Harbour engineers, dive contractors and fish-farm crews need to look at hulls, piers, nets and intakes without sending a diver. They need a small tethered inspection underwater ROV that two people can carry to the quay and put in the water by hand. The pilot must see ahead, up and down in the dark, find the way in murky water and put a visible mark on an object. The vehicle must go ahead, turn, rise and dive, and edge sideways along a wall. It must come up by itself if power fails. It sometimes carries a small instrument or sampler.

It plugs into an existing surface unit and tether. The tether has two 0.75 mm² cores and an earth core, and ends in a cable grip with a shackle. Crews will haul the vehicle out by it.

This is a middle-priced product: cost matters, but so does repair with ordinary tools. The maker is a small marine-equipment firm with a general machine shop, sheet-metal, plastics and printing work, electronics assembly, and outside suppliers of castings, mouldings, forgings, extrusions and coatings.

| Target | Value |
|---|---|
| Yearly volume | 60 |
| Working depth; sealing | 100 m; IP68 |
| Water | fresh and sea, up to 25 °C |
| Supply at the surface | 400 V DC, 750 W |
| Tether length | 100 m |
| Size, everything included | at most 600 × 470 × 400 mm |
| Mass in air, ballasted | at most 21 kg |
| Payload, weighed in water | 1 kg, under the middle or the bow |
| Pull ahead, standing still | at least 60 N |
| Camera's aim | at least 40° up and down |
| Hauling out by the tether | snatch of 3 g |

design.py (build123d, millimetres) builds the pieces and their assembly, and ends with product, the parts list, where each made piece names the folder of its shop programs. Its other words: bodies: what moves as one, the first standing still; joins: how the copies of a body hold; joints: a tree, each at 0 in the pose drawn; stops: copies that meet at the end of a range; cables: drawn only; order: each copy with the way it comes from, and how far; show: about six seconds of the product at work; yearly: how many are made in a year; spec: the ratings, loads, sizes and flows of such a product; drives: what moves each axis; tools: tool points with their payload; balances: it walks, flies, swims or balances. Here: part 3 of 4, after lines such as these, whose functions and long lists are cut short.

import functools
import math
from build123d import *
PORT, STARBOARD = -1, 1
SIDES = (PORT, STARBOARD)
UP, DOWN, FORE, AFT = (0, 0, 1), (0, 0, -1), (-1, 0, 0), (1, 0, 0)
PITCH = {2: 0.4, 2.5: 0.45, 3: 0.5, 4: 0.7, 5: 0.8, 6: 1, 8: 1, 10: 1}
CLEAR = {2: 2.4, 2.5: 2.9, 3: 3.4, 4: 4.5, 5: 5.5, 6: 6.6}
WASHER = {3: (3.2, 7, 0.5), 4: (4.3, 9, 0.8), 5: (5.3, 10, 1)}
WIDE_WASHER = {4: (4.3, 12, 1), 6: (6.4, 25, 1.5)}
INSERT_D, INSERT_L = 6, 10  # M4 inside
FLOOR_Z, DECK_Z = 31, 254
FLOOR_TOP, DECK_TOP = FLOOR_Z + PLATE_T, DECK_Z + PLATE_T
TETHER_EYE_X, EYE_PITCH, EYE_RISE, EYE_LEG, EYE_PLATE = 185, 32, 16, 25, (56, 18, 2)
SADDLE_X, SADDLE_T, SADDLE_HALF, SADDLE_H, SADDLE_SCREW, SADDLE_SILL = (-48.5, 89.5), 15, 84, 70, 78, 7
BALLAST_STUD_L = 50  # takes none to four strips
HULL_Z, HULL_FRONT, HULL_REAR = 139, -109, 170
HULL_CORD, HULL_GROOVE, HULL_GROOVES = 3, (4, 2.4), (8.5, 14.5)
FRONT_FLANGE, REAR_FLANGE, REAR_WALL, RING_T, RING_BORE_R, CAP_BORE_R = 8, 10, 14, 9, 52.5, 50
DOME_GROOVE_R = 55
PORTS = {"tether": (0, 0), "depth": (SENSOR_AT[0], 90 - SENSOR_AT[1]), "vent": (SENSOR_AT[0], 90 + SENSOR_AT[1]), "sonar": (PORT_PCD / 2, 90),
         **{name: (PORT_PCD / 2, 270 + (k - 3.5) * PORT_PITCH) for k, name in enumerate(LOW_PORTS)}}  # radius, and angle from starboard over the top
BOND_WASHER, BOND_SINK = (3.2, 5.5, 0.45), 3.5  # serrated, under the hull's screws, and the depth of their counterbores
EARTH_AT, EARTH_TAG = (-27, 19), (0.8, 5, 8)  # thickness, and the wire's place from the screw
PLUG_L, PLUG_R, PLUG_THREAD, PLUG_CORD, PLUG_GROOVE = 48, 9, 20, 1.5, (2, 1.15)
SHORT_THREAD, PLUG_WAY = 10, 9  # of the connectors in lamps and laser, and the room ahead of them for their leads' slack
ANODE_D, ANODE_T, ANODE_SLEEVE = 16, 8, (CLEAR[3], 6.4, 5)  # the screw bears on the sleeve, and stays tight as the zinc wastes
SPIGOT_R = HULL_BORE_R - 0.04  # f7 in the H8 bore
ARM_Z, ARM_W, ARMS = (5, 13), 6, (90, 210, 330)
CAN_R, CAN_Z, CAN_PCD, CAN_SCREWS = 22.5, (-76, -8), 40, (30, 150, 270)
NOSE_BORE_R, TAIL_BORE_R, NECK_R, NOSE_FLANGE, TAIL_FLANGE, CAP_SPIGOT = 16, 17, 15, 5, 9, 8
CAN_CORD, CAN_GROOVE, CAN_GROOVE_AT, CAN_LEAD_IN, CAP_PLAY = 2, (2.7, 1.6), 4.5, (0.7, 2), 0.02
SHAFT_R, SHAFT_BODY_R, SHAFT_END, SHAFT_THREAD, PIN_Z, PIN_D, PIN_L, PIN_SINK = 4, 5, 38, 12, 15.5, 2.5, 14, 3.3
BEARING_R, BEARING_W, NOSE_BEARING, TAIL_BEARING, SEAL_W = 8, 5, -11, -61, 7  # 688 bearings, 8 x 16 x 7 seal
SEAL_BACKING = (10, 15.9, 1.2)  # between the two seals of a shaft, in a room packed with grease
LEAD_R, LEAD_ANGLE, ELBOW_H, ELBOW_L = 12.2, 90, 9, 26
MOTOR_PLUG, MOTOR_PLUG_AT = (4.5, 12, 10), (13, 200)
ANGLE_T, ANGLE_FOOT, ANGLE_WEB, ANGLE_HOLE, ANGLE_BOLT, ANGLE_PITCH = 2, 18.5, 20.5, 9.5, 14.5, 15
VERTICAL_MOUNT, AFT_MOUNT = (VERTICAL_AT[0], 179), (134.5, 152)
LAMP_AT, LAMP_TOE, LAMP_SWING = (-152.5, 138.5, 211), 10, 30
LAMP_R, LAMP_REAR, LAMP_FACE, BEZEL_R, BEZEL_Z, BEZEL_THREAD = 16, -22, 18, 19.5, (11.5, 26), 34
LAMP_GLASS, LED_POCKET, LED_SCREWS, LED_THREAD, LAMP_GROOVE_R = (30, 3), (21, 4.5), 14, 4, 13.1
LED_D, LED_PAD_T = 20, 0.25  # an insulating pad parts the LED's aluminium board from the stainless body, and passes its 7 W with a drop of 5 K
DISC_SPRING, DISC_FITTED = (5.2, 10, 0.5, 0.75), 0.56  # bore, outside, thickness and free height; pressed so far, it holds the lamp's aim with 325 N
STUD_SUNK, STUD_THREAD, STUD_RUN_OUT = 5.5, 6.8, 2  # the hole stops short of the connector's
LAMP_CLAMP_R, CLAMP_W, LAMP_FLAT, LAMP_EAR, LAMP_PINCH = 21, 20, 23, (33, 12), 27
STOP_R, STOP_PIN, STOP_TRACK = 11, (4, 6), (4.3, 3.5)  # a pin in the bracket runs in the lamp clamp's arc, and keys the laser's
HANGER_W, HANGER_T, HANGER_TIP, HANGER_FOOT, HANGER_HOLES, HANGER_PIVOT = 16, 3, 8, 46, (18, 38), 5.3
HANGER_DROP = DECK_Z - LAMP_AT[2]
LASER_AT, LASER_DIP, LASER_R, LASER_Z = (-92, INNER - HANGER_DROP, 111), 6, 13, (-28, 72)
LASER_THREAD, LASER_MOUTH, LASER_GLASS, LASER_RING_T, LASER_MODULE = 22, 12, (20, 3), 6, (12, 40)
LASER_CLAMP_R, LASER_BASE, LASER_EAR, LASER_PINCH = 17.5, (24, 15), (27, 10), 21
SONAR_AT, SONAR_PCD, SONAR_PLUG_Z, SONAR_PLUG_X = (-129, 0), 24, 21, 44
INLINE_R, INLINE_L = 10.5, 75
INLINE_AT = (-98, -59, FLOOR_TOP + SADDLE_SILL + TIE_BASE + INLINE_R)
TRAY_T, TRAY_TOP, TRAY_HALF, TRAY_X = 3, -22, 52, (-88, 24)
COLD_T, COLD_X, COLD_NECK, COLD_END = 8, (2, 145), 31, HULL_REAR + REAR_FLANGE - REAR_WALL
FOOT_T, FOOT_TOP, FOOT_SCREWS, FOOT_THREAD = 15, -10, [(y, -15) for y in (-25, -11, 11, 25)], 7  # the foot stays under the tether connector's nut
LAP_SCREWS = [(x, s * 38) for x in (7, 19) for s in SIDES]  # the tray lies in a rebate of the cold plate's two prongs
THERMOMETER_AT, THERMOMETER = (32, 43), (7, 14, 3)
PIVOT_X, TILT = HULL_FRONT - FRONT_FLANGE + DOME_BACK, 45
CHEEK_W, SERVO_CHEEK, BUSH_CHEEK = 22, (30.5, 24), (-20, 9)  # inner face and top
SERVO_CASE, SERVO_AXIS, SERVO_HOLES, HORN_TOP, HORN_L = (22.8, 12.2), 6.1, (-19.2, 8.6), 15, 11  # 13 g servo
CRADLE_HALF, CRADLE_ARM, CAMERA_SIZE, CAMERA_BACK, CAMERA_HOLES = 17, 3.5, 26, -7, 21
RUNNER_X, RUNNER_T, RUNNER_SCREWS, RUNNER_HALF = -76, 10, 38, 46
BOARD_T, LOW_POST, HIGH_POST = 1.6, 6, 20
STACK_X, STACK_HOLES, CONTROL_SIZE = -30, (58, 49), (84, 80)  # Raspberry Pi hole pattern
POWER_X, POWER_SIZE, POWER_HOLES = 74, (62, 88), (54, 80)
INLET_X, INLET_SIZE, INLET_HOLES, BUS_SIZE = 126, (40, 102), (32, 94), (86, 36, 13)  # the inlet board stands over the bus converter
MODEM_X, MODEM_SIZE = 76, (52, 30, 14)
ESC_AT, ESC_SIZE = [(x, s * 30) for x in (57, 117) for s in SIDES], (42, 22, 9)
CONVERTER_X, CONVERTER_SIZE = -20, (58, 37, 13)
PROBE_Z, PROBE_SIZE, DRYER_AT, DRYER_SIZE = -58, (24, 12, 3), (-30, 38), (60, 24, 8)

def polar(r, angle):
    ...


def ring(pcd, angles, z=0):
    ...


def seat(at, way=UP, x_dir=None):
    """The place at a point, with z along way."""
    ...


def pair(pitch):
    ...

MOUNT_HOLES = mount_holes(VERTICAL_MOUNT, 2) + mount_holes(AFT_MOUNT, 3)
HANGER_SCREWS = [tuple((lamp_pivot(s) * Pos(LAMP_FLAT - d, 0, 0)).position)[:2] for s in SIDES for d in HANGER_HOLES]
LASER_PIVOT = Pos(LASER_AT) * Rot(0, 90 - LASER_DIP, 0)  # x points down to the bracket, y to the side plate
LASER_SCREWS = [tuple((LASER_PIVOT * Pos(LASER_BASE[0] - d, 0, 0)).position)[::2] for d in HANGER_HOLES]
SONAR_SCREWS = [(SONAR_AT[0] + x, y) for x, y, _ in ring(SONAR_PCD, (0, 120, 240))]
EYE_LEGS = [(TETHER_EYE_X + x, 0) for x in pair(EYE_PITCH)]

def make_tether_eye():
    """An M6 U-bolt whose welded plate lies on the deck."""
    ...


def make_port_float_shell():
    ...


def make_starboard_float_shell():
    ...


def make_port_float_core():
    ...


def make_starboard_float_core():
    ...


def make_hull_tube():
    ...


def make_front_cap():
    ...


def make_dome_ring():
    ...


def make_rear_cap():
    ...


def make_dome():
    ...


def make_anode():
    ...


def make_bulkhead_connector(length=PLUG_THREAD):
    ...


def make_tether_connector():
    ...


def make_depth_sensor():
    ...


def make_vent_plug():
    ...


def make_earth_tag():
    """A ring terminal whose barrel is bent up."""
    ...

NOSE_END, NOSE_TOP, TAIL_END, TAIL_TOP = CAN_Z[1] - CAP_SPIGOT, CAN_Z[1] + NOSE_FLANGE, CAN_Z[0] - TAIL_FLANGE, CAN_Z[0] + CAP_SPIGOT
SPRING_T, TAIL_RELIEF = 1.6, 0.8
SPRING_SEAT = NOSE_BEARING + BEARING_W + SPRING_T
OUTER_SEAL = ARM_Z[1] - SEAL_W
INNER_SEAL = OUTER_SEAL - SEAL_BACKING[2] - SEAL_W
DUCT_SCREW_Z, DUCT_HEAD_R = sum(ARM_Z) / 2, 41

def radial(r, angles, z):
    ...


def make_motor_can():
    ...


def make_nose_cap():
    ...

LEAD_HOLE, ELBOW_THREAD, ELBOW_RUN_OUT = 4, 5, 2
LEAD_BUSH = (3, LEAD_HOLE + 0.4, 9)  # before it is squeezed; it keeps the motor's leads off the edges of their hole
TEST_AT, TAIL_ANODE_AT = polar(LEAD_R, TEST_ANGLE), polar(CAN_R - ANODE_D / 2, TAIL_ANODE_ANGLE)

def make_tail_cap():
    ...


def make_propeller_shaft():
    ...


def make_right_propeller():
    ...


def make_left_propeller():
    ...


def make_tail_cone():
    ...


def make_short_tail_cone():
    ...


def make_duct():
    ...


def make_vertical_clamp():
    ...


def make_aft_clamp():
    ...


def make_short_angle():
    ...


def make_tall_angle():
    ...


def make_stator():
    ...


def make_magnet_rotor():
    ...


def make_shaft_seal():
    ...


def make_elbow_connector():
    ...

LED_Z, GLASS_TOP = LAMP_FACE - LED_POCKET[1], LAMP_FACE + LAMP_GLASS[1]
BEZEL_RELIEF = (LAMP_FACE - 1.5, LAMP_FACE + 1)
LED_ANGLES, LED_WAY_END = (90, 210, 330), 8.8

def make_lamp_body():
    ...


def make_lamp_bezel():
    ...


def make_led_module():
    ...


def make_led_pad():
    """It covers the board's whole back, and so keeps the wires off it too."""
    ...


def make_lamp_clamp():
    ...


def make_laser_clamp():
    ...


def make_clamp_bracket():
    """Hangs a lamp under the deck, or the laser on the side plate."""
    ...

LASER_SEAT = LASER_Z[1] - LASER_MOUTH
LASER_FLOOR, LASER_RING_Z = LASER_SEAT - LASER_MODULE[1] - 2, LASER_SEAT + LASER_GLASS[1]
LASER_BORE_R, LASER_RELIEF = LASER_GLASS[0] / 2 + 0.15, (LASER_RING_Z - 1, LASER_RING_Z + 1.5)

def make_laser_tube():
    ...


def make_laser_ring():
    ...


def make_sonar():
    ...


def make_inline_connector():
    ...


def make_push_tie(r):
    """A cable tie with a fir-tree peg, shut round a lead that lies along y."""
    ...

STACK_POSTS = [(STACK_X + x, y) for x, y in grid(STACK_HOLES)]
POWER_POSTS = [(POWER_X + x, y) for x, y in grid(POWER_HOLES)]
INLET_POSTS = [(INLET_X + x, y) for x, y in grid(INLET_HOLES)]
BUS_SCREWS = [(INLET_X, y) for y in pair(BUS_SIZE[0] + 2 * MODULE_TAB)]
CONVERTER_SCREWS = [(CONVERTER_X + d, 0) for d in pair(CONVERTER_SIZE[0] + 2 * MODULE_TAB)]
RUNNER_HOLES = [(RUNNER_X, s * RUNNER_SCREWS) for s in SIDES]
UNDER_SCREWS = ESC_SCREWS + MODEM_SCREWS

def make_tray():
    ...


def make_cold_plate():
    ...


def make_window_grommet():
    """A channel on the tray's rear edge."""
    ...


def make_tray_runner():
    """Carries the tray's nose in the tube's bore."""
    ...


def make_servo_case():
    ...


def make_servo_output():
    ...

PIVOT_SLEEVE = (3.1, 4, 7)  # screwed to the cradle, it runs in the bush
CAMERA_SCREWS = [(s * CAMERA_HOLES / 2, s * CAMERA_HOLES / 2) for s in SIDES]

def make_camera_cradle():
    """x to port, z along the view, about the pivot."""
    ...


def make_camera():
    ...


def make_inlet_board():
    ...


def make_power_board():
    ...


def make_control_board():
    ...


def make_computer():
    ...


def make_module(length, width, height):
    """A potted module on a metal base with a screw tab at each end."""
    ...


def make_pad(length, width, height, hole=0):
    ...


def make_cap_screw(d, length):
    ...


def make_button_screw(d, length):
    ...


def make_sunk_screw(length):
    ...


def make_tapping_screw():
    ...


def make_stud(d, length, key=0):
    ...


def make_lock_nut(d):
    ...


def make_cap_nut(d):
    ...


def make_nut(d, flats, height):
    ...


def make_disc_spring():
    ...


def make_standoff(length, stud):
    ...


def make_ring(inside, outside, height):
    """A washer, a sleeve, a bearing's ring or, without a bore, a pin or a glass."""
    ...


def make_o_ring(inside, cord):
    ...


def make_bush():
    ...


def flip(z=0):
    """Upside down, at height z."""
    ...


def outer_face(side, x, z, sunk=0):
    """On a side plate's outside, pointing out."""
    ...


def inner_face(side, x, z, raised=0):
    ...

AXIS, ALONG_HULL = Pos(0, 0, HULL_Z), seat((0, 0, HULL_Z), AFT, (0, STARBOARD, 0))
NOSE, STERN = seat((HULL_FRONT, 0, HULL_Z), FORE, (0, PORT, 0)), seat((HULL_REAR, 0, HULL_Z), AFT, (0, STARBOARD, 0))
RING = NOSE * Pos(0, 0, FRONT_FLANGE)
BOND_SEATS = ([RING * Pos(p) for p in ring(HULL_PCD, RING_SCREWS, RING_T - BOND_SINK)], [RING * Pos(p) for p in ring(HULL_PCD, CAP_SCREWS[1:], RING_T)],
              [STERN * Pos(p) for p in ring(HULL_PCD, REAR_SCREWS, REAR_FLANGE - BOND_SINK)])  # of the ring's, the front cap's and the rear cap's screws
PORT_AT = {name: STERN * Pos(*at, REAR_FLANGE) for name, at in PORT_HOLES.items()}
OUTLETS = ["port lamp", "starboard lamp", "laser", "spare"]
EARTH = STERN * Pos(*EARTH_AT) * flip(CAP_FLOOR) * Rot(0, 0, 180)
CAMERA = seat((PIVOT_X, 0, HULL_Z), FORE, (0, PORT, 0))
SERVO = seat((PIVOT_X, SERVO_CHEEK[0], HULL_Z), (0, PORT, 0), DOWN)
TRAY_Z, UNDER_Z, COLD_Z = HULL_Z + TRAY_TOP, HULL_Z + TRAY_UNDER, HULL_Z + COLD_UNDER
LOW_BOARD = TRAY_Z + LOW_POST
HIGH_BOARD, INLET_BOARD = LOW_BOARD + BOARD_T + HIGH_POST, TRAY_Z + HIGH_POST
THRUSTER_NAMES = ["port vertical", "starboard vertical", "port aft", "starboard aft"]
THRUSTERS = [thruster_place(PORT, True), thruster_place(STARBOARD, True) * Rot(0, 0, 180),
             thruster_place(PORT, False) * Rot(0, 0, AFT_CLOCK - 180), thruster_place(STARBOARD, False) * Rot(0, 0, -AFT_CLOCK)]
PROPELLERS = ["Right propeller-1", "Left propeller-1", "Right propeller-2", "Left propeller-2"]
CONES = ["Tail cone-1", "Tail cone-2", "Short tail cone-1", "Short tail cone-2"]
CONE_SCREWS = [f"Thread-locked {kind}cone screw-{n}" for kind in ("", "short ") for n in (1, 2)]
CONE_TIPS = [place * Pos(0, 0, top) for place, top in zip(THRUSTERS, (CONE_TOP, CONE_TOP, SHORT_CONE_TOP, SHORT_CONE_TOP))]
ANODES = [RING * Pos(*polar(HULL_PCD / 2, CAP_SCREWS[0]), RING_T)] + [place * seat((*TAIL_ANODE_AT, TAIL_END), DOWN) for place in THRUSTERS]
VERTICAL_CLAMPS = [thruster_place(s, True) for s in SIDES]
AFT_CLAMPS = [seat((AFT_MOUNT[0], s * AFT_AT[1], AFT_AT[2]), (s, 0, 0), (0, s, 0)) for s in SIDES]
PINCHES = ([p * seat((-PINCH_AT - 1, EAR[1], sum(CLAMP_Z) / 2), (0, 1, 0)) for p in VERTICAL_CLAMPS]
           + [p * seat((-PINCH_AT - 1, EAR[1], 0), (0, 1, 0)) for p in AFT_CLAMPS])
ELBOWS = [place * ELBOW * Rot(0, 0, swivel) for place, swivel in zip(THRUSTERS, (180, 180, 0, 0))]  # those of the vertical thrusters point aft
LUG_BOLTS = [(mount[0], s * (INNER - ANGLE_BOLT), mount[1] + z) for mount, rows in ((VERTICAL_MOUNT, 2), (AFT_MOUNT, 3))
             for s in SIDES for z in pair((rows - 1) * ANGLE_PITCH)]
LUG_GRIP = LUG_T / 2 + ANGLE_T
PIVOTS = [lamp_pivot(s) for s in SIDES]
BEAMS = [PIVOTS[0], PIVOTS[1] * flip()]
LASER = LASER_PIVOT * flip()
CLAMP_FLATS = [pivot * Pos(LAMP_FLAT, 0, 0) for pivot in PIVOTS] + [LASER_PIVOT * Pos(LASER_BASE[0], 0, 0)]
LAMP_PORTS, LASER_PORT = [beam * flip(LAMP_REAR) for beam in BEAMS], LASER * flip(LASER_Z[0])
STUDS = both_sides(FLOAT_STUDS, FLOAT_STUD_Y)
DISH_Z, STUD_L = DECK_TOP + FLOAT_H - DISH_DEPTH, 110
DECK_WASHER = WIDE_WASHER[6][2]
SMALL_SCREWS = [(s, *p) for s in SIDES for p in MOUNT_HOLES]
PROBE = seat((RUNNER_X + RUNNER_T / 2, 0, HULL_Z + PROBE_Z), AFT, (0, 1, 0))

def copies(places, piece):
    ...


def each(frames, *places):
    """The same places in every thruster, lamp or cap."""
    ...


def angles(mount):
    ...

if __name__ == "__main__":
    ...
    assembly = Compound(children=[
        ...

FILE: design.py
        seat((SADDLE_X[0], INLINE_AT[1], FLOOR_TOP + SADDLE_SILL), UP, (0, 1, 0)) * make_push_tie(INLINE_R),  # Connector tie-1
        seat(INLINE_AT, AFT) * make_inline_connector(),  # Inline connector-1

        Pos(0, 0, DECK_TOP) * make_port_float_core(),  # Port float core-1
        Pos(0, 0, DECK_TOP) * make_starboard_float_core(),  # Starboard float core-1
        Pos(0, 0, DECK_TOP) * make_port_float_shell(),  # Port float shell-1
        Pos(0, 0, DECK_TOP) * make_starboard_float_shell(),  # Starboard float shell-1
        *copies([Pos(*p, DISH_Z + DECK_WASHER + 6.5) for p in STUDS], make_stud(6, STUD_L)),  # Float stud
        *copies([Pos(*p, DISH_Z) for p in STUDS], make_ring(*WIDE_WASHER[6])),  # Float washer
        *copies([Pos(*p, DISH_Z + DECK_WASHER) for p in STUDS], make_cap_nut(6)),  # Float nut
        Pos(TETHER_EYE_X, 0, DECK_TOP) * make_tether_eye(),  # Tether eye-1
        *copies([Pos(*p) * flip(DECK_Z) for p in STUDS + EYE_LEGS], make_ring(*WIDE_WASHER[6])),  # Deck washer
        *copies([Pos(*p) * flip(DECK_Z - DECK_WASHER) for p in STUDS + EYE_LEGS], make_lock_nut(6)),  # Deck nut
        Pos(*SONAR_AT, DECK_TOP) * make_sonar(),  # Sonar-1
        *copies([Pos(*p) * flip(DECK_Z) for p in SONAR_SCREWS], make_ring(*WASHER[3])),  # Sonar washer
        *copies([Pos(*p) * flip(DECK_Z - WASHER[3][2]) for p in SONAR_SCREWS], make_cap_screw(3, 20)),  # Sonar screw

        NOSE * make_hull_tube(),  # Hull tube-1
        NOSE * make_front_cap(),  # Front cap-1
        STERN * make_rear_cap(),  # Rear cap-1
        *copies(each([NOSE, STERN], *[(0, 0, -z) for z in HULL_GROOVES]), make_o_ring(2 * (SPIGOT_R - HULL_GROOVE[1]), HULL_CORD)),  # Hull O-ring
        RING * Pos(0, 0, -HULL_GROOVE[1] / 2) * make_o_ring(2 * DOME_GROOVE_R - HULL_CORD, HULL_CORD),  # Dome O-ring-1
        RING * make_dome(),  # Dome-1
        RING * make_dome_ring(),  # Dome ring-1
        *copies(sum(BOND_SEATS, []), make_ring(*BOND_WASHER)),  # Bond washer
        *copies(each(BOND_SEATS[0], (0, 0, BOND_WASHER[2])), make_cap_screw(3, 12)),  # Ring screw
        *copies(each(BOND_SEATS[1], (0, 0, BOND_WASHER[2])), make_cap_screw(3, 30)),  # Front cap screw
        *copies(ANODES, make_anode()),  # Anode
        *copies(ANODES, make_ring(*ANODE_SLEEVE)),  # Anode sleeve
        ANODES[0] * Pos(0, 0, ANODE_SLEEVE[2]) * make_cap_screw(3, 35),  # Anode screw-1
        *copies(each(BOND_SEATS[2], (0, 0, BOND_WASHER[2])), make_cap_screw(3, 20)),  # Rear cap screw
        *copies([PORT_AT[name] for name in THRUSTER_NAMES], make_bulkhead_connector()),  # Bulkhead connector
        *copies([PORT_AT[name] for name in OUTLETS], make_bulkhead_connector()),  # Outlet connector
        PORT_AT["sonar"] * make_bulkhead_connector(),  # Sonar connector-1
        *copies(LAMP_PORTS, make_bulkhead_connector(SHORT_THREAD)),  # Lamp connector
        LASER_PORT * make_bulkhead_connector(SHORT_THREAD),  # Laser connector-1
        *copies(each([*PORT_AT.values(), *LAMP_PORTS, LASER_PORT], (0, 0, PLUG_GROOVE[1] / 2)), make_o_ring(10, PLUG_CORD)),  # Port O-ring
        PORT_AT["tether"] * make_tether_connector(),  # Tether connector-1
        PORT_AT["depth"] * make_depth_sensor(),  # Depth sensor-1
        PORT_AT["vent"] * make_vent_plug(),  # Vent plug-1
        *copies(each(PORT_AT.values(), flip(-REAR_WALL)), make_nut(10, 16, 5)),  # Port nut
        EARTH * make_earth_tag(),  # Earth tag-1
        EARTH * Pos(0, 0, EARTH_TAG[0]) * make_cap_screw(3, 5),  # Earth screw-1

        AXIS * make_cold_plate(),  # Cold plate-1
        *copies([seat((COLD_END - FOOT_T, y, HULL_Z + z), FORE) for y, z in FOOT_SCREWS], make_cap_screw(3, 20)),  # Foot screw
        AXIS * make_tray(),  # Tray-1
        *copies([Pos(*p, TRAY_Z) for p in LAP_SCREWS], make_cap_screw(3, 8)),  # Tray screw
        Pos(TRAY_X[1], 0, TRAY_Z - TRAY_T / 2) * make_window_grommet(),  # Window grommet-1
        seat((RUNNER_X, 0, HULL_Z), AFT, (0, 1, 0)) * make_tray_runner(),  # Tray runner-1
        *copies([Pos(*p, TRAY_Z) for p in RUNNER_HOLES], make_cap_screw(3, 10)),  # Runner screw
        PROBE * make_pad(*PROBE_SIZE, CLEAR[3]),  # Leak probe-1
        PROBE * Pos(0, 0, PROBE_SIZE[2]) * make_cap_screw(3, 10),  # Probe screw-1
        Pos(*DRYER_AT) * flip(UNDER_Z) * make_pad(*DRYER_SIZE),  # Desiccant-1
        *copies([Pos(*p) * flip(COLD_Z) for p in ESC_AT], make_module(*ESC_SIZE)),  # Speed controller
        Pos(CONVERTER_X, 0) * flip(UNDER_Z) * make_module(*CONVERTER_SIZE),  # Converter-1
        Pos(MODEM_X, 0) * flip(COLD_Z) * make_module(*MODEM_SIZE),  # Tether modem-1
        Pos(INLET_X, 0, TRAY_Z) * Rot(0, 0, 90) * make_module(*BUS_SIZE),  # Bus converter-1
        *copies([Pos(*p) * flip(UNDER_Z - 2) for p in CONVERTER_SCREWS], make_cap_screw(3, 5)),  # Module screw
        Pos(*THERMOMETER_AT, TRAY_Z) * make_pad(*THERMOMETER, CLEAR[3]),  # Thermometer-1
        *copies([Pos(*p) * flip(COLD_Z - 2) for p in UNDER_SCREWS] + [Pos(*p, TRAY_Z + 2) for p in BUS_SCREWS] + [Pos(*THERMOMETER_AT, TRAY_Z + THERMOMETER[2])],
                make_cap_screw(3, 8)),  # Cold plate screw
        *copies([Pos(*p, TRAY_Z) for p in STACK_POSTS + POWER_POSTS], make_standoff(LOW_POST, TRAY_T)),  # Low standoff
        Pos(STACK_X, 0, LOW_BOARD) * make_computer(),  # Computer-1
        *copies([Pos(*p, LOW_BOARD + BOARD_T) for p in STACK_POSTS] + [Pos(*p, TRAY_Z) for p in INLET_POSTS], make_standoff(HIGH_POST, 6)),  # High standoff
        Pos(STACK_X, 0, HIGH_BOARD) * make_control_board(),  # Control board-1
        Pos(POWER_X, 0, LOW_BOARD) * make_power_board(),  # Power board-1
        Pos(INLET_X, 0, INLET_BOARD) * make_inlet_board(),  # Inlet board-1
        *copies([Pos(*p, z + BOARD_T) for posts, z in ((STACK_POSTS, HIGH_BOARD), (POWER_POSTS, LOW_BOARD), (INLET_POSTS, INLET_BOARD)) for p in posts],
                make_cap_screw(2.5, 6)),  # Board screw
        SERVO * make_servo_case(),  # Tilt servo-1
        SERVO * make_servo_output(),  # Tilt servo horn-1
        *copies(each([SERVO], *[(x, 0, 2.5) for x in SERVO_HOLES]), make_cap_screw(2, 5)),  # Servo screw
        CAMERA * make_camera_cradle(),  # Camera cradle-1
        CAMERA * seat((CRADLE_ARM - CRADLE_HALF, 0, 0), AFT) * make_cap_screw(2, 6),  # Horn screw-1
        CAMERA * seat((CRADLE_HALF, 0, 0), AFT) * make_ring(*WASHER[3]),  # Pivot washer-1

        CAMERA * seat((CRADLE_HALF + WASHER[3][2], 0, 0), AFT) * make_ring(*PIVOT_SLEEVE),  # Pivot sleeve-1
        CAMERA * seat((CRADLE_HALF + WASHER[3][2] + PIVOT_SLEEVE[2], 0, 0), AFT) * make_cap_screw(3, 16),  # Pivot screw-1
        CAMERA * seat((CRADLE_HALF - CRADLE_ARM, 0, 0), FORE) * make_lock_nut(3),  # Pivot nut-1
        seat((PIVOT_X, BUSH_CHEEK[0], HULL_Z), (0, 1, 0)) * make_bush(),  # Pivot bush-1
        CAMERA * make_camera(),  # Camera-1
        *copies(each([CAMERA], *[(*p, CAMERA_BACK + BOARD_T) for p in CAMERA_SCREWS]), make_tapping_screw()),  # Camera screw

        *copies(THRUSTERS, make_motor_can()),  # Motor can
        *copies(THRUSTERS, make_stator()),  # Motor stator
        *copies(THRUSTERS, make_magnet_rotor()),  # Motor rotor
        *copies(THRUSTERS, make_propeller_shaft()),  # Propeller shaft
        *copies(each(THRUSTERS, (0, 0, NOSE_BEARING), (0, 0, TAIL_BEARING)), make_ring(2 * SHAFT_R, 10.6, BEARING_W)),  # Bearing inner ring
        *copies(each(THRUSTERS, (0, 0, NOSE_BEARING), (0, 0, TAIL_BEARING)), make_ring(11, 2 * BEARING_R, BEARING_W)),  # Bearing outer ring
        *copies(THRUSTERS, make_nose_cap()),  # Nose cap
        *copies(each(THRUSTERS, (0, 0, CAN_Z[1] - CAN_GROOVE_AT)), make_o_ring(2 * (NOSE_BORE_R - CAN_CORD), CAN_CORD)),  # Nose O-ring
        *copies(each(THRUSTERS, (0, 0, INNER_SEAL), (0, 0, OUTER_SEAL)), make_shaft_seal()),  # Shaft seal
        *copies(each(THRUSTERS, (0, 0, INNER_SEAL + SEAL_W)), make_ring(*SEAL_BACKING)),  # Seal backing ring
        *copies(each(THRUSTERS, *ring(CAN_PCD, CAN_SCREWS, NOSE_TOP)), make_cap_screw(2.5, 12)),  # Nose screw
        *copies(THRUSTERS, make_tail_cap()),  # Tail cap
        *copies(each(THRUSTERS, (0, 0, CAN_Z[0] + CAN_GROOVE_AT)), make_o_ring(2 * (TAIL_BORE_R - CAN_CORD), CAN_CORD)),  # Tail O-ring
        *copies(each(THRUSTERS, (0, 0, SPRING_SEAT - SPRING_T)), make_ring(12.8, 15.7, SPRING_T)),  # Wave washer
        *copies(each(THRUSTERS, *[seat(p, DOWN) for p in ring(CAN_PCD, CAN_SCREWS, TAIL_END)]), make_cap_screw(2.5, 16)),  # Tail screw
        *copies(ELBOWS, make_elbow_connector()),  # Elbow connector
        *copies(each(ELBOWS, (0, 0, PLUG_GROOVE[1] / 2)), make_o_ring(8, PLUG_CORD)),  # Elbow O-ring
        *copies(each(THRUSTERS, (*polar(LEAD_R, LEAD_ANGLE), TAIL_TOP + 0.5 - LEAD_BUSH[2])), make_ring(*LEAD_BUSH)),  # Lead bush
        *copies(each(THRUSTERS, Rot(0, 0, MOTOR_PLUG_AT[1]) * Pos(MOTOR_PLUG_AT[0], 0, TAIL_TOP)), make_pad(*MOTOR_PLUG)),  # Motor plug
        *copies(each(THRUSTERS, seat((*TEST_AT, TAIL_END), DOWN)), make_button_screw(3, 5)),  # Test screw
        *copies(each(ANODES[1:], (0, 0, ANODE_SLEEVE[2])), make_cap_screw(3, 10)),  # Thruster anode screw
        *copies(each(THRUSTERS, seat((-PIN_L / 2, 0, PIN_Z), AFT)), make_ring(0, PIN_D, PIN_L)),  # Drive pin
        *copies(THRUSTERS[0::2], make_right_propeller()),  # Right propeller
        *copies(THRUSTERS[1::2], make_left_propeller()),  # Left propeller
        *copies(THRUSTERS[:2], make_tail_cone()),  # Tail cone
        *copies(THRUSTERS[2:], make_short_tail_cone()),  # Short tail cone
        *copies(CONE_TIPS, make_ring(*WASHER[4])),  # Cone washer
        *copies(each(CONE_TIPS[:2], (0, 0, WASHER[4][2])), make_cap_screw(4, 25)),  # Thread-locked cone screw
        *copies(each(CONE_TIPS[2:], (0, 0, WASHER[4][2])), make_cap_screw(4, 16)),  # Thread-locked short cone screw
        *copies(THRUSTERS, make_duct()),  # Duct
        *copies(each(THRUSTERS, *radial(DUCT_HEAD_R, ARMS, DUCT_SCREW_Z)), make_sunk_screw(16)),  # Duct screw
        *copies(VERTICAL_CLAMPS, make_vertical_clamp()),  # Vertical thruster clamp
        *copies(AFT_CLAMPS, make_aft_clamp()),  # Aft thruster clamp
        *copies(PINCHES, make_cap_screw(4, 16)),  # Pinch screw
        *copies(angles(VERTICAL_MOUNT), make_short_angle()),  # Short angle
        *copies(angles(AFT_MOUNT), make_tall_angle()),  # Tall angle
        *copies([seat((x - LUG_GRIP, y, z), FORE) for x, y, z in LUG_BOLTS], make_cap_screw(4, 25)),  # Lug bolt
        *copies([seat((x + LUG_GRIP, y, z), AFT) for x, y, z in LUG_BOLTS], make_lock_nut(4)),  # Lug nut
        *copies([outer_face(*p, 4) for p in SMALL_SCREWS], make_cap_screw(4, 20)),  # Angle screw
        *copies([inner_face(*p, ANGLE_T) for p in SMALL_SCREWS], make_lock_nut(4)),  # Angle nut

        *copies(BEAMS, make_lamp_body()),  # Lamp body
        *copies(each(BEAMS, (0, 0, LED_Z)), make_led_pad()),  # LED thermal pad
        *copies(each(BEAMS, (0, 0, LED_Z + LED_PAD_T)), make_led_module()),  # LED module
        *copies(each(BEAMS, *ring(LED_SCREWS, LED_ANGLES, LED_Z + LED_PAD_T + BOARD_T)), make_cap_screw(2, 5)),  # LED screw
        *copies(each(BEAMS, (0, 0, LAMP_FACE - CAN_GROOVE[1] / 2)), make_o_ring(24, CAN_CORD)),  # Lamp O-ring
        *copies(each(BEAMS, (0, 0, LAMP_FACE)), make_ring(0, *LAMP_GLASS)),  # Lamp window
        *copies(BEAMS, make_lamp_bezel()),  # Lamp bezel
        *copies(PIVOTS, make_lamp_clamp()),  # Lamp clamp
        *copies(each(PIVOTS, seat((-LAMP_PINCH, -LAMP_EAR[1], 0), (0, -1, 0))), make_cap_screw(3, 35)),  # Lamp pinch screw
        *copies(each(PIVOTS, seat((-LAMP_PINCH, LAMP_EAR[1], 0), (0, 1, 0))), make_lock_nut(3)),  # Lamp pinch nut
        *copies(each(PIVOTS, seat((LAMP_R - STUD_SUNK + 25, 0, 0), AFT)), make_stud(5, 25, 2.5)),  # Lamp stud
        *copies(each(CLAMP_FLATS, seat((HANGER_T, HANGER_DROP, 0), (0, -1, 0), FORE)), make_clamp_bracket()),  # Clamp bracket
        *copies(each(CLAMP_FLATS, seat((HANGER_T, STOP_R, 0), FORE)), make_ring(0, *STOP_PIN)),  # Stop pin
        *copies(each(CLAMP_FLATS[:2], seat((HANGER_T, 0, 0), AFT)), make_ring(*WASHER[5])),  # Lamp washer
        *copies(each(CLAMP_FLATS[:2], seat((HANGER_T + WASHER[5][2], 0, 0), AFT)), make_disc_spring()),  # Lamp disc spring
        *copies(each(CLAMP_FLATS[:2], seat((HANGER_T + WASHER[5][2] + DISC_FITTED, 0, 0), AFT)), make_lock_nut(5)),  # Lamp nut
        *copies([Pos(*p, DECK_TOP - 4) for p in HANGER_SCREWS], make_cap_screw(4, 20)),  # Lamp bracket screw
        *copies([Pos(*p) * flip(DECK_Z - HANGER_T) for p in HANGER_SCREWS], make_lock_nut(4)),  # Lamp bracket nut

        LASER * make_laser_tube(),  # Laser tube-1
        LASER * Pos(0, 0, LASER_FLOOR) * make_ring(0, *LASER_MODULE),  # Laser module-1
        LASER * Pos(0, 0, LASER_SEAT - CAN_GROOVE[1] / 2) * make_o_ring(15, CAN_CORD),  # Laser O-ring-1
        LASER * Pos(0, 0, LASER_SEAT) * make_ring(0, *LASER_GLASS),  # Laser window-1
        LASER * Pos(0, 0, LASER_RING_Z) * make_laser_ring(),  # Laser ring-1
        LASER_PIVOT * make_laser_clamp(),  # Laser clamp-1
        LASER_PIVOT * seat((-LASER_PINCH, LASER_EAR[1], 0), (0, 1, 0)) * make_cap_screw(3, 25),  # Laser pinch screw-1
        LASER_PIVOT * seat((-LASER_PINCH, -LASER_EAR[1], 0), (0, -1, 0)) * make_lock_nut(3),  # Laser pinch nut-1
        LASER_PIVOT * seat((LASER_R + 0.5 + 20, 0, 0), AFT) * make_stud(5, 20, 2.5),  # Laser stud-1
        CLAMP_FLATS[2] * seat((HANGER_T, 0, 0), AFT) * make_lock_nut(5),  # Laser nut-1
        *copies([outer_face(STARBOARD, *p, 4) for p in LASER_SCREWS], make_cap_screw(4, 20)),  # Laser bracket screw
        *copies([inner_face(STARBOARD, *p, HANGER_T) for p in LASER_SCREWS], make_lock_nut(4)),  # Laser bracket nut
    ])


# ---------------------------------------------------------------- pieces

HDPE, ALLOY, STAINLESS, ACETAL = "HDPE", "aluminium 6061-T6", "stainless steel 316", "acetal (POM)"
WHITE, BLUE, BLACK, BRIGHT, GREY = "#f2f2f0 plastic", "#14486b plastic", "black plastic", "stainless steel", "aluminium"


def made(name, material, finish, **more):
    return {name: {"folder": name.lower().replace(" ", "_"), "material": material, "finish": finish, **more}}


def stainless(size, *names):
    """Catalogue fasteners in A4."""
    return {name: {"bought": size, "material": STAINLESS, "finish": BRIGHT} for name in names}


def unit(name, sold_as, material, finish, grams, *threads):
    return {name: {"bought": sold_as, "material": material, "finish": finish, "grams": grams, **({"threads": list(threads)} if threads else {})}}


def o_ring(name, size):
    return {name: {"bought": f"ORING {size}", "material": "rubber NBR", "finish": "black rubber"}}


def thread(d, start, end, male=False):
    return {"male": male, "d": d, "pitch": PITCH.get(d, 1), "from": list(start), "to": list(end)}


PORT_THREAD, LAMP_THREAD = (thread(10, (0, 0, 0), (0, 0, -length), True) for length in (PLUG_THREAD, SHORT_THREAD))
ANODE_NAME = "zinc anode 16 x 8, cast on a stainless sleeve"
PUSH_TIE_NAME = "push-mount cable tie 3.6 x 150 for a 5 mm hole"
LAMP_PLUG_NAME = "underwater bulkhead connector M10 x 1, short thread, 2 pins, 5 A, with plug, and a flying lead to a keyed micro plug"
MOTOR = "frameless brushless motor 34 x 26, bore 10, 48 V, 0.35 N m, 3500 rpm, sensorless"
SERVO_NAME = "hobby servo micro 13 g, metal gears, potentiometer, 5 V, 0.18 N m"

pieces = {
    **made("Port side plate", HDPE, WHITE), **made("Starboard side plate", HDPE, WHITE), **made("Bottom plate", HDPE, WHITE),
    **made("Deck", HDPE, WHITE), **made("Keel", HDPE, WHITE), **made("Saddle", HDPE, WHITE), **made("Hull peg", ACETAL, WHITE),
    **made("Barrel nut", STAINLESS, BRIGHT), **made("Keel nut", STAINLESS, BRIGHT), **made("Trim strip", STAINLESS, BRIGHT),
    **made("Name strip", "aluminium 5052-H32", "#0b3c61 paint"),
    **made("Port float shell", "ASA", "#f7b845 plastic"), **made("Starboard float shell", "ASA", "#f7b845 plastic"),
    # The cores are of closed-cell epoxy buoyancy foam, 170 kg/m3, which crushes at 2.4 MPa; each is proved at 1.5 MPa, 1.5 times the rated depth.
    **made("Port float core", "foam", "#fbc954 plastic"), **made("Starboard float core", "foam", "#fbc954 plastic"),
    **made("Hull tube", ALLOY, GREY), **made("Front cap", ALLOY, GREY), **made("Rear cap", ALLOY, GREY), **made("Dome ring", ALLOY, GREY),
    **made("Cold plate", ALLOY, GREY), **made("Tray", "aluminium 5052-H32", GREY), **made("Tray runner", ACETAL, BLACK), **made("Camera cradle", "PA12", BLACK),
    **made("Inlet board", "FR4", "green plastic"), **made("Power board", "FR4", "green plastic"), **made("Control board", "FR4", "green plastic"),
    **made("Motor can", ALLOY, GREY), **made("Nose cap", ALLOY, GREY), **made("Tail cap", ALLOY, "black anodised"), **made("Propeller shaft", STAINLESS, BRIGHT),
    **made("Right propeller", STAINLESS, BRIGHT), **made("Left propeller", STAINLESS, BRIGHT),
    **made("Tail cone", ACETAL, BLACK), **made("Short tail cone", ACETAL, BLACK), **made("Duct", ACETAL, BLUE),
    **made("Vertical thruster clamp", ALLOY, GREY), **made("Aft thruster clamp", ALLOY, GREY),
    **made("Short angle", STAINLESS, BRIGHT), **made("Tall angle", STAINLESS, BRIGHT),
    **made("Lamp body", STAINLESS, BRIGHT, threads=[thread(BEZEL_THREAD, (0, 0, BEZEL_Z[0]), (0, 0, BEZEL_RELIEF[0]), True)]),
    **made("Lamp bezel", STAINLESS, BRIGHT, threads=[thread(BEZEL_THREAD, (0, 0, BEZEL_Z[0]), (0, 0, BEZEL_RELIEF[0]))]),
    **made("Lamp clamp", ACETAL, WHITE), **made("Laser clamp", ACETAL, WHITE), **made("Clamp bracket", STAINLESS, BRIGHT),
    **made("Laser tube", STAINLESS, BRIGHT, threads=[thread(LASER_THREAD, (0, 0, LASER_RELIEF[1]), (0, 0, LASER_Z[1]))]),
    **made("Laser ring", STAINLESS, BRIGHT, threads=[thread(LASER_THREAD, (0, 0, 0), (0, 0, LASER_RING_T), True)]),

    # Screws and studs in metal threads, and cap nuts, go in with medium thread lock; those of the hull's caps and the dome ring with conductive jointing paste.
    # Heads that bear on HDPE are drawn to 0.5 N m (M5) or 0.3 N m (M4), and again after a day.
    **stainless("ISO4762 M2x5", "Servo screw", "LED screw"), **stainless("ISO4762 M2x6", "Horn screw"), **stainless("ISO4762 M2.5x6", "Board screw"),
    **stainless("ISO4762 M2.5x12", "Nose screw"), **stainless("ISO4762 M2.5x16", "Tail screw"), **stainless("ISO4762 M3x5", "Module screw", "Earth screw"),
    **stainless("ISO4762 M3x8", "Tray screw", "Cold plate screw"), **stainless("ISO4762 M3x10", "Runner screw", "Probe screw", "Thruster anode screw"),
    **stainless("ISO4762 M3x12", "Ring screw"), **stainless("ISO4762 M3x16", "Pivot screw"), **stainless("ISO10642 M3x16", "Duct screw"),
    **stainless("ISO4762 M3x20", "Sonar screw", "Rear cap screw", "Foot screw"), **stainless("ISO4762 M3x25", "Laser pinch screw"),
    **stainless("ISO4762 M3x30", "Front cap screw"), **stainless("ISO4762 M3x35", "Anode screw", "Lamp pinch screw"),
    **stainless("ISO4762 M4x16", "Pinch screw", "Thread-locked short cone screw"), **stainless("ISO4762 M4x20", "Angle screw", "Lamp bracket screw", "Laser bracket screw"),
    **stainless("ISO4762 M4x25", "Lug bolt", "Thread-locked cone screw"), **stainless("ISO4762 M5x30", "Frame screw", "Saddle screw"),
    **stainless("ISO4762 M6x30", "Keel screw"), **stainless("ISO7380 M4x10", "Strip screw", "Latch screw"), **stainless("TAPPING 2.2x6.5", "Camera screw"),
    **stainless("ISO4026 M5x20", "Laser stud"), **stainless("ISO4026 M5x25", "Lamp stud"),
    **stainless(f"ROD M4x{BALLAST_STUD_L}", "Ballast stud"), **stainless(f"ROD M6x{STUD_L}", "Float stud"),
    **stainless("ISO4032 M4", "Ballast jam nut"), **stainless("DIN1587 M4", "Ballast nut"), **stainless("DIN1587 M6", "Float nut"),
    **stainless("ISO10511 M3", "Lamp pinch nut", "Laser pinch nut", "Pivot nut"), **stainless("ISO10511 M4", "Lug nut", "Angle nut", "Lamp bracket nut", "Laser bracket nut", "Trim nut"),
    **stainless("ISO7040 M5", "Lamp nut", "Laser nut"), **stainless("ISO7040 M6", "Deck nut"), **stainless("ISO4035 M10x1", "Port nut"),
    **stainless("ISO7089 M3", "Sonar washer", "Pivot washer"), **stainless("ISO7089 M4", "Cone washer"), **stainless("ISO7089 M5", "Saddle washer", "Lamp washer"),
    **stainless("large washer ISO7093 M4, 12 x 1, A4", "Ballast washer"), **stainless("penny washer M6, 25 x 1.5, A4", "Float washer", "Deck washer", "Keel washer"),
    **stainless("ISO2338 2.5x14", "Drive pin"), **stainless("ISO2338 4x6", "Stop pin"), **stainless("spacer sleeve 4 x 3.1 x 7, A4", "Pivot sleeve"),
    **stainless("support ring DIN 988, 10 x 16 x 1.2, A4", "Seal backing ring"), **stainless("serrated safety washer M3, 3.2 x 5.5 x 0.45, A4", "Bond washer"),
    # Hardened to 62 HRC, in the dry can; the balls that hold the rings together aren't drawn
    **{f"Bearing {part} ring": {"bought": "BEARING 688", "material": "bearing steel 100Cr6", "finish": "steel"} for part in ("inner", "outer")},
    **unit("Hull O-ring", "O-ring 130 x 3, NBR 70", "rubber NBR", "black rubber", 3.6),  # drawn as it sits, stretched 2.4%
    **o_ring("Dome O-ring", "107x3"), **o_ring("Nose O-ring", "28x2"), **o_ring("Tail O-ring", "30x2"),
    **o_ring("Lamp O-ring", "24x2"), **o_ring("Laser O-ring", "15x2"), **o_ring("Port O-ring", "10x1.5"), **o_ring("Elbow O-ring", "8x1.5"),

    **unit("Wave washer", "wave spring washer 15.7 x 12.8 for a 16 mm bearing, 2.3 free, 45 N at 1.6", "stainless spring steel 301", BRIGHT, 0.1),
    "Lamp disc spring": {"bought": "disc spring DIN 2093 A, 10 x 5.2 x 0.5, 325 N, stainless", "material": "stainless spring steel 301", "finish": BRIGHT,
                         "grams": 0.22, "flexible": True},
    **unit("Saddle insert", "threaded insert M4 in M6 x 10, slotted, A4", STAINLESS, BRIGHT, 1.2,
           thread(INSERT_D, (0, 0, 0), (0, 0, -INSERT_L), True), thread(4, (0, 0, 0), (0, 0, -INSERT_L))),
    **unit("Test screw", "self-sealing button head screw M3 x 5, O-ring under the head, A4", STAINLESS, BRIGHT, 0.5, thread(3, (0, 0, 0), (0, 0, -5), True)),
    **unit("Motor plug", "in-line plug and socket, 3 pins, 10 A, keyed", "PA6", BLACK, 1.5), **unit("Lead bush", "rubber cable sleeve 3 x 0.7 x 9", "rubber NBR", "black rubber", 0.1),
    **unit("Shaft seal", "pressure shaft seal 8 x 16 x 7, FKM, 15 bar", "rubber FKM", "black rubber", 2),
    **unit("Motor stator", MOTOR, "laminated silicon steel and copper", "copper", 115), **unit("Motor rotor", MOTOR, "neodymium magnets on steel", "nickel", 40),
    **unit("Elbow connector", "right-angle underwater connector M8 x 1, swivel body, 3 pins, 10 A, with plug", "polyurethane on stainless steel", BLACK, 14,
           thread(8, (0, 0, 0), (0, 0, -ELBOW_THREAD), True)),
    # Thrusters, 12 V outlets and sonar have different numbers of pins, so that no plug fits a socket of another voltage.
    **unit("Bulkhead connector", "underwater bulkhead connector M10 x 1, 3 pins, 10 A, with plug", "polyurethane on aluminium", BLACK, 22, PORT_THREAD),
    **unit("Outlet connector", "underwater bulkhead connector M10 x 1, 2 pins, 5 A, with plug", "polyurethane on aluminium", BLACK, 22, PORT_THREAD),
    **unit("Sonar connector", "underwater bulkhead connector M10 x 1, 4 pins, 5 A, with plug", "polyurethane on aluminium", BLACK, 22, PORT_THREAD),
    **unit("Lamp connector", LAMP_PLUG_NAME, "polyurethane on stainless steel 316", BLACK, 30, LAMP_THREAD),
    **unit("Laser connector", LAMP_PLUG_NAME, "polyurethane on stainless steel 316", BLACK, 30, LAMP_THREAD),
    **unit("Tether connector", "underwater bulkhead socket M10 x 1, 2 pins and earth, keyed, supply inlet 600 V 10 A, with cap", "polyurethane on aluminium", BLACK, 24, PORT_THREAD),
    **unit("Earth tag", "angled crimp ring terminal M3, 0.5-1.5 mm2, toothed", "copper, tinned", "tin", 0.5),
    **unit("Depth sensor", "depth and temperature sensor 30 bar, I2C, 3.3 V, M10 x 1", "aluminium", BLACK, 10, PORT_THREAD),
    **unit("Vent plug", "vent and vacuum test plug M10 x 1", "aluminium", BLACK, 10, PORT_THREAD),
    **unit("Inline connector", "underwater inline connector 2 pins, 12 V 5 A, with blanking plug", "neoprene on brass", BLACK, 45),
    **unit("Dome", "acrylic dome port 108 x 4.5, flange 122", "acrylic", "clear", 92),
    **unit("Anode", ANODE_NAME, "zinc", GREY, 9.4), **unit("Anode sleeve", ANODE_NAME, STAINLESS, BRIGHT, 0.9),
    **unit("Tether eye", "U-bolt M6 with welded plate, 32 centres, A4, working load 3 kN", STAINLESS, BRIGHT, 44,
           *[thread(6, (x, 0, 0), (x, 0, -EYE_LEG), True) for x in pair(EYE_PITCH)]),
    **unit("Toggle latch", "adjustable toggle latch with triangle eye, A4, 500 N", STAINLESS, BRIGHT, 15),
    **unit("Strap hook", "catch plate for toggle latch, two holes in line, A4, 500 N", STAINLESS, BRIGHT, 3.5),
    **unit("Strap ring", "welded rectangular ring 16 x 13.5 x 2.5, A4", STAINLESS, BRIGHT, 2.6),
    **unit("Hull strap", "polyester webbing strap 14 x 1.5 with two sewn eyes", "fabric", "black fabric", 6),
    **unit("Front hull tie", "cable tie 7.6 x 540", "PA6", WHITE, 5), **unit("Rear hull tie", "cable tie 7.6 x 540", "PA6", WHITE, 5),
    **unit("Stern hull tie", "cable tie 7.6 x 610", "PA6", "#9a9c9f plastic", 6), **unit("Can guide tie", "double-loop cable tie 3.6 x 250", "PA6", BLACK, 1),
    **unit("Window grommet", "self-adhesive edge grommet strip for 3 mm sheet, 36 long", "rubber EPDM", "black rubber", 0.4),
    **unit("Tie mount", "push-in cable tie mount for a 5 mm hole", "PA6", WHITE, 0.4), **unit("Lead tie", "cable tie 3.6 x 100", "PA6", BLACK, 0.3),
    **unit("Connector tie", PUSH_TIE_NAME, "PA6", BLACK, 0.8), **unit("Deck guide tie", PUSH_TIE_NAME, "PA6", BLACK, 0.8),
    **unit("Sonar", "scanning sonar head 700 kHz, 12 V 4 W, RS-485, 300 m", "anodised aluminium and polyurethane", BLACK, 320,
           *[thread(3, p, (*p[:2], 9)) for p in ring(SONAR_PCD, (0, 120, 240))]),
    **unit("LED module", "COB LED module 20 mm, 12 V 10 W, with driver and keyed micro socket", "aluminium-backed board", "#f3ecc8 plastic", 2),
    **unit("LED thermal pad", "insulating thermal pad for a 20 mm LED board, 0.25 thick, 2 W/mK, 4 kV", "ceramic-filled silicone on glass cloth", "#9a9c9f plastic", 0.15),
    **unit("Lamp window", "toughened glass disc 30 x 3", "glass", "clear", 5), **unit("Laser window", "borosilicate glass disc 20 x 3", "glass", "clear", 2),
    **unit("Laser module", "laser module 520 nm, class 2, 12 V 0.5 W, 12 x 40, with keyed micro socket", "brass", BLACK, 16),
    **unit("Speed controller", "brushless speed controller, reversible, sensorless, 60 V 12 A", "potted board on aluminium", BLACK, 22),
    **unit("Bus converter", "isolated DC-DC bus converter 400 V to 50 V, fixed ratio 8:1, 35 A, 40 A peak, current-limited", "potted board on aluminium", GREY, 125),
    **unit("Converter", "DC-DC converter 48 V to 12 V 8 A", "potted board on aluminium", GREY, 75),
    **unit("Tether modem", "power-line Ethernet modem module, 48 V 2 W", "potted board on aluminium", BLACK, 35),
    **unit("Computer", "single-board computer 85 x 56, 5 V 5 W", "FR4", "green plastic", 50),
    **unit("Camera", "camera module 1080p with M12 lens, 22-pin CSI, 5 V 1 W", "FR4 and glass", BLACK, 12),
    **unit("Tilt servo", SERVO_NAME, "PA6-GF30", BLACK, 12.7),
    **unit("Tilt servo horn", SERVO_NAME, "brass", "brass", 1.1, thread(2, (0, 0, HORN_TOP), (0, 0, HORN_TOP - 5))),
    **unit("Pivot bush", "flanged plain bush 4 x 5.5 x 4, flange 9.5, plastic", "PA6", "dark grey plastic", 0.12),
    **unit("Thermometer", "digital temperature sensor, 1-Wire, 3.3 V, in a screw-on lug, with lead and plug", "potted in aluminium", BLACK, 1),
    **unit("Leak probe", "leak sensor probe 5 V, two contacts on a sponge", "FR4", "green plastic", 1), **unit("Desiccant", "silica gel sachet 10 g", "silica gel", WHITE, 10),
    **unit("Low standoff", "male-female hexagon standoff M2.5 x 6 + 3, brass", "brass", "brass", 1,
           thread(2.5, (0, 0, 0), (0, 0, -TRAY_T), True), thread(2.5, (0, 0, LOW_POST), (0, 0, LOW_POST - 5))),
    **unit("High standoff", "male-female hexagon standoff M2.5 x 20 + 6, brass", "brass", "brass", 3.6,
           thread(2.5, (0, 0, 0), (0, 0, -6), True), thread(2.5, (0, 0, HIGH_POST), (0, 0, HIGH_POST - 5))),
}

# ---------------------------------------------------------------- bodies, joints and joins


def nth(name, k=0, count=1):
    """The k-th set of count copies of a piece."""
    return [f"{name}-{k * count + i + 1}" for i in range(count)]


def way(place, x=0, y=0, z=1):
    return [round(v, 5) for v in (place * Pos(x, y, z)).position - place.position]


def spot(place, x=0, y=0, z=0):
    return [round(v, 2) for v in (place * Pos(x, y, z)).position]


LAMP_NAMES = ["port lamp", "starboard lamp"]
LAMP_PLUGS = nth("Lamp connector", 0, 2)
*LAMP_RINGS, LASER_RING = (f"Port O-ring-{len(PORTS) + k}" for k in (1, 2, 3))
CLAMPS = nth("Vertical thruster clamp", 0, 2) + nth("Aft thruster clamp", 0, 2)

bodies = {"frame": ["Bottom plate-1"],
          "camera": ["Camera cradle-1", "Camera-1", "Tilt servo horn-1", "Horn screw-1", "Pivot washer-1", "Pivot sleeve-1", "Pivot screw-1", "Pivot nut-1", *nth("Camera screw", 0, 2)]}
joints = [{"name": "camera tilt", "type": "hinge", "on": "frame", "moves": "camera", "at": spot(CAMERA), "axis": [0, 1, 0], "range": [-TILT, TILT]}]
drives = [{"joint": "camera tilt", "by": ["Tilt servo-1", "Tilt servo horn-1"], "rated": 0.06, "peak": 0.18, "speed": 300}]
stops = []
joins = [["Port float shell-1", "Port float core-1", "glue"], ["Starboard float shell-1", "Starboard float core-1", "glue"],
         ["Hull peg-1", "Saddle-2", "press"], ["Tie mount-1", "Bottom plate-1", "press"], ["Connector tie-1", "Saddle-1", "press"],
         ["Deck guide tie-1", "Deck-1", "press"],  # their pegs hold by fir-tree barbs
         ["Lead tie-1", "Tie mount-1", "tie"], ["Connector tie-1", "Inline connector-1", "tie"], ["Can guide tie-1", "Motor can-1", "tie"],
         ["Front hull tie-1", "Hull tube-1", "tie"], ["Rear hull tie-1", "Hull tube-1", "tie"], ["Stern hull tie-1", "Hull tube-1", "tie"],
         ["Desiccant-1", "Tray-1", "glue"],  # on a self-adhesive hook-and-loop pad, so that it can be changed
         ["Window grommet-1", "Tray-1", "glue"], ["Pivot bush-1", "Tray-1", "press"], ["Laser module-1", "Laser tube-1", "glue"], ["Laser clamp-1", "Laser tube-1", "clamp"],
         *([f"Stop pin-{n}", f"Clamp bracket-{n}", "weld"] for n in (1, 2, 3))]  # plug-welded from outside and dressed flush
for k, name in enumerate(THRUSTER_NAMES):
    n = k + 1
    bodies[f"{name} propeller"] = [PROPELLERS[k], CONES[k], CONE_SCREWS[k], *nth("Bearing inner ring", k, 2),
                                   *(f"{p}-{n}" for p in ("Propeller shaft", "Motor rotor", "Drive pin", "Cone washer"))]
    joints.append({"name": f"{name} thruster", "type": "hinge", "on": "frame", "moves": f"{name} propeller", "at": spot(THRUSTERS[k]), "axis": way(THRUSTERS[k])})
    drives.append({"joint": f"{name} thruster", "by": [f"Motor stator-{n}", f"Motor rotor-{n}"], "rated": 0.35, "peak": 0.9, "speed": 3500 * 6})
    joins += [[f"Motor stator-{n}", f"Motor can-{n}", "glue"], [f"Motor rotor-{n}", f"Propeller shaft-{n}", "glue"],
              [f"Motor plug-{n}", f"Tail cap-{n}", "glue"], [f"Lead bush-{n}", f"Tail cap-{n}", "press"],
              *([seal, f"Nose cap-{n}", "press"] for seal in nth("Shaft seal", k, 2)),
              [f"Drive pin-{n}", f"Propeller shaft-{n}", "press"], [CLAMPS[k], f"Motor can-{n}", "clamp"],
              *([inner, f"Propeller shaft-{n}", "press"] for inner in nth("Bearing inner ring", k, 2))]
for k, name in enumerate(LAMP_NAMES):
    n = k + 1
    bodies[name] = [LAMP_PLUGS[k], LAMP_RINGS[k], *nth("LED screw", k, 3), *(f"{p}-{n}" for p in (
        "Lamp body", "LED thermal pad", "LED module", "Lamp O-ring", "Lamp window", "Lamp bezel", "Lamp clamp", "Lamp pinch screw", "Lamp pinch nut", "Lamp stud", "Lamp washer",
        "Lamp disc spring", "Lamp nut"))]
    joints.append({"name": f"{name} aim", "type": "hinge", "on": "frame", "moves": name, "at": spot(PIVOTS[k]), "axis": way(PIVOTS[k], SIDES[k], 0, 0),
                   "range": [-LAMP_SWING, LAMP_SWING], "holds_by": [f"Lamp clamp-{n}", f"Clamp bracket-{n}"]})
    stops += [{"joint": f"{name} aim", "at": at, "between": [f"Lamp clamp-{n}", f"Stop pin-{n}"]} for at in (-LAMP_SWING, LAMP_SWING)]
    joins += [[f"Lamp clamp-{n}", f"Lamp body-{n}", "clamp"],
              [f"Hull strap-{n}", f"Toggle latch-{n}", "tie"], [f"Hull strap-{n}", f"Strap ring-{n}", "tie"],  # its eyes are sewn round their bars
              [f"Hull strap-{n}", "Hull tube-1", "tie"]]  # it lies over the hull, and the latch draws it to about 100 N

# ---------------------------------------------------------------- order of assembly


def put(names, source=None, travel=40, **more):
    names = [names] if isinstance(names, str) else names
    return {"put": names, **({"from": list(source), "travel": travel} if source else {}), **more}


def group(name, *steps):
    return {"group": name, "steps": list(steps)}


def thruster_steps(k):
    n, place, name = k + 1, THRUSTERS[k], THRUSTER_NAMES[k]
    out, back = way(place), way(place, 0, 0, -1)
    rings = list(zip(nth("Bearing inner ring", k, 2), nth("Bearing outer ring", k, 2)))
    inner_seal, outer_seal = nth("Shaft seal", k, 2)
    return [
        group(f"{name} nose", put(f"Nose cap-{n}"), put(inner_seal, out, 20), put(f"Seal backing ring-{n}", out, 12), put(outer_seal, out, 12),
              put(f"Nose O-ring-{n}", back, 10), put(f"Wave washer-{n}", back, 15)),
        group(f"{name} rotor", put(f"Propeller shaft-{n}"), put(f"Motor rotor-{n}", back, 45), put(list(rings[0]), out, 60), put(list(rings[1]), back, 10)),
        group(f"{name} tail", put(f"Tail cap-{n}"), put(f"Tail O-ring-{n}", out, 25), put(f"Lead bush-{n}", out, 25), put(f"Elbow O-ring-{n}", back, 10),
              put(f"Elbow connector-{n}", back, 10), put(f"Motor plug-{n}", out, 20)),
        group(f"{name} thruster", put(f"Motor can-{n}"), put(f"Motor stator-{n}", back, 65), put(f"@{name} nose", out, 15), put(nth("Nose screw", k, 3), out, 35),
              put(CLAMPS[k], back, 55), put(f"Pinch screw-{n}", way(PINCHES[k]), 20),
              put(f"@{name} rotor", back, 120), put(f"@{name} tail", back, 30), put(nth("Tail screw", k, 3), back, 35), put(f"Test screw-{n}", back, 25),
              put(f"Drive pin-{n}", way(place, 1, 0, 0), 45), put(PROPELLERS[k], out, 35), put(CONES[k], out, 15), put(f"Cone washer-{n}", out, 10),
              put(CONE_SCREWS[k], out, 30), put(f"Duct-{n}", out, 65),
              *(put(screw, way(place, *polar(1, a), 0), 20) for screw, a in zip(nth("Duct screw", k, 3), ARMS)),
              put([f"Anode-{n + 1}", f"Anode sleeve-{n + 1}"], back, 25), put(f"Thruster anode screw-{n}", back, 25))]


def lamp_steps(k):
    n, out, beam = k + 1, way(PIVOTS[k], 1, 0, 0), way(BEAMS[k])
    back = way(BEAMS[k], 0, 0, -1)
    # The connector goes in first, with its lead hanging free out of the front; the lead is then plugged in, and its slack pushed back. So too in the laser.
    return group(LAMP_NAMES[k], put(f"Lamp body-{n}"), put(LAMP_RINGS[k], back, 10), put(LAMP_PLUGS[k], back, 15), put(f"LED thermal pad-{n}", beam, 10),
                 put(f"LED module-{n}", beam, 10), put(nth("LED screw", k, 3), beam, 12), put(f"Lamp O-ring-{n}", beam, 10), put(f"Lamp window-{n}", beam, 10), put(f"Lamp bezel-{n}", beam, 15),
                 put(f"Lamp clamp-{n}", back, 85), put(f"Lamp stud-{n}", out, 16), put(f"Lamp pinch screw-{n}", DOWN), put(f"Lamp pinch nut-{n}", UP, 15))


def side_steps(k):
    side, name = SIDES[k], ("Port", "Starboard")[k]
    outside, inside = (0, side, 0), (0, -side, 0)
    laser = [put("@bracket 3", inside, 10), put(nth("Laser bracket screw", 0, 2), outside, 25), put(nth("Laser bracket nut", 0, 2), inside, 12),
             put("@laser", way(LASER_PIVOT, -1, 0, 0), 15), put("Laser nut-1", way(LASER_PIVOT, 1, 0, 0), 12)]
    return group(f"{name} side", put(f"{name} side plate-1"), put(f"Name strip-{k + 1}", outside, 10), put(nth("Strip screw", k, 2), outside, 15),
                 put(nth("Angle screw", k, len(MOUNT_HOLES)), outside, 25), put(nth("Short angle", k, 2) + nth("Tall angle", k, 2), inside, 15),
                 put(nth("Angle nut", k, len(MOUNT_HOLES)), inside, 25), *(put(f"@{THRUSTER_NAMES[t]} thruster", inside) for t in (k, k + 2)),
                 put(nth("Lug bolt", k, 2) + nth("Lug bolt", k + 2, 2), FORE, 30), put(nth("Lug nut", k, 2) + nth("Lug nut", k + 2, 2), AFT, 15), *laser[:len(laser) * k])


TO_PORT, TO_STARBOARD = (0, PORT, 0), (0, STARBOARD, 0)
FITTINGS = {"tether": "Tether connector-1", "depth": "Depth sensor-1", "vent": "Vent plug-1", "sonar": "Sonar connector-1",
            **dict(zip(THRUSTER_NAMES + OUTLETS, nth("Bulkhead connector", 0, 4) + nth("Outlet connector", 0, 4)))}
COLD_SCREWS = nth("Cold plate screw", 0, len(UNDER_SCREWS + BUS_SCREWS) + 1)
order = [
    *(step for k in range(4) for step in thruster_steps(k)), lamp_steps(0), lamp_steps(1),
    group("laser", put("Laser tube-1"), put(LASER_RING, way(LASER, 0, 0, -1), 10), put("Laser connector-1", way(LASER, 0, 0, -1), 15),
          put("Laser module-1", way(LASER), 60), put("Laser O-ring-1", way(LASER), 20), put("Laser window-1", way(LASER), 15), put("Laser ring-1", way(LASER), 12),
          put("Laser clamp-1", way(LASER), 85), put("Laser pinch screw-1", TO_STARBOARD, 30), put("Laser pinch nut-1", TO_PORT, 10),
          put("Laser stud-1", way(LASER_PIVOT, 1, 0, 0), 15)),
    *(group(f"bracket {k + 1}", put(f"Clamp bracket-{k + 1}"), put(f"Stop pin-{k + 1}", way(flat, 1, 0, 0), 10)) for k, flat in enumerate(CLAMP_FLATS)),

    group("chassis", put("Rear cap-1"), put(nth("Hull O-ring", 1, 2), FORE, 20), put(nth("Port O-ring", 0, len(PORTS)), AFT, 10),
          *(step for n, name in enumerate(PORTS, 1) for step in (put(FITTINGS[name], AFT, 25), put(f"Port nut-{n}", FORE, 20))),
          put("Earth tag-1", FORE, 20), put("Earth screw-1", FORE, 20), put("Cold plate-1", FORE, 20), put(nth("Foot screw", 0, 4), FORE, 45),
          put("Tray-1", UP, 10), put(nth("Tray screw", 0, 4), UP, 12), put("Window grommet-1", AFT, 8),
          put("Tray runner-1", DOWN, 10), put(nth("Runner screw", 0, 2), UP, 12), put("Leak probe-1", AFT, 10), put("Probe screw-1", AFT, 12),
          put(nth("Speed controller", 0, 4) + ["Converter-1", "Tether modem-1", "Desiccant-1"], DOWN, 50),
          put(nth("Module screw", 0, 2) + COLD_SCREWS[:len(UNDER_SCREWS)], DOWN, 25),
          put(["Bus converter-1", "Thermometer-1"], UP, 20), put(COLD_SCREWS[len(UNDER_SCREWS):], UP, 25),
          put(nth("Low standoff", 0, 8), UP, 10), put(["Computer-1", "Power board-1"], UP, 20), put(nth("High standoff", 0, 8), UP, 25),
          put(["Control board-1", "Inlet board-1"], UP, 10), put(nth("Board screw", 0, 12), UP, 10), put("Pivot bush-1", TO_STARBOARD, 8),
          put(["Tilt servo-1", "Tilt servo horn-1"], path=[[0, -20, 0], [-30, 0, 0]]), put(nth("Servo screw", 0, 2), TO_PORT, 12),
          put("Camera cradle-1", path=[[0, -2, 0], [-35, 0, 0]]), put("Horn screw-1", TO_PORT, 10), put("Pivot washer-1", UP, 15),
          put("Pivot sleeve-1", TO_PORT, 10), put("Pivot screw-1", TO_PORT, 20), put("Pivot nut-1", TO_STARBOARD, 6), put("Camera-1", UP, 35), put(nth("Camera screw", 0, 2), FORE, 30)),
    group("bow", put("Front cap-1"), put(nth("Hull O-ring", 0, 2), AFT, 20), put("Dome O-ring-1", FORE, 10), put("Dome-1", FORE, 10),
          put("Dome ring-1", FORE, 50), put(nth("Bond washer", 0, 6), FORE, 10), put(nth("Ring screw", 0, 6), FORE, 20)),
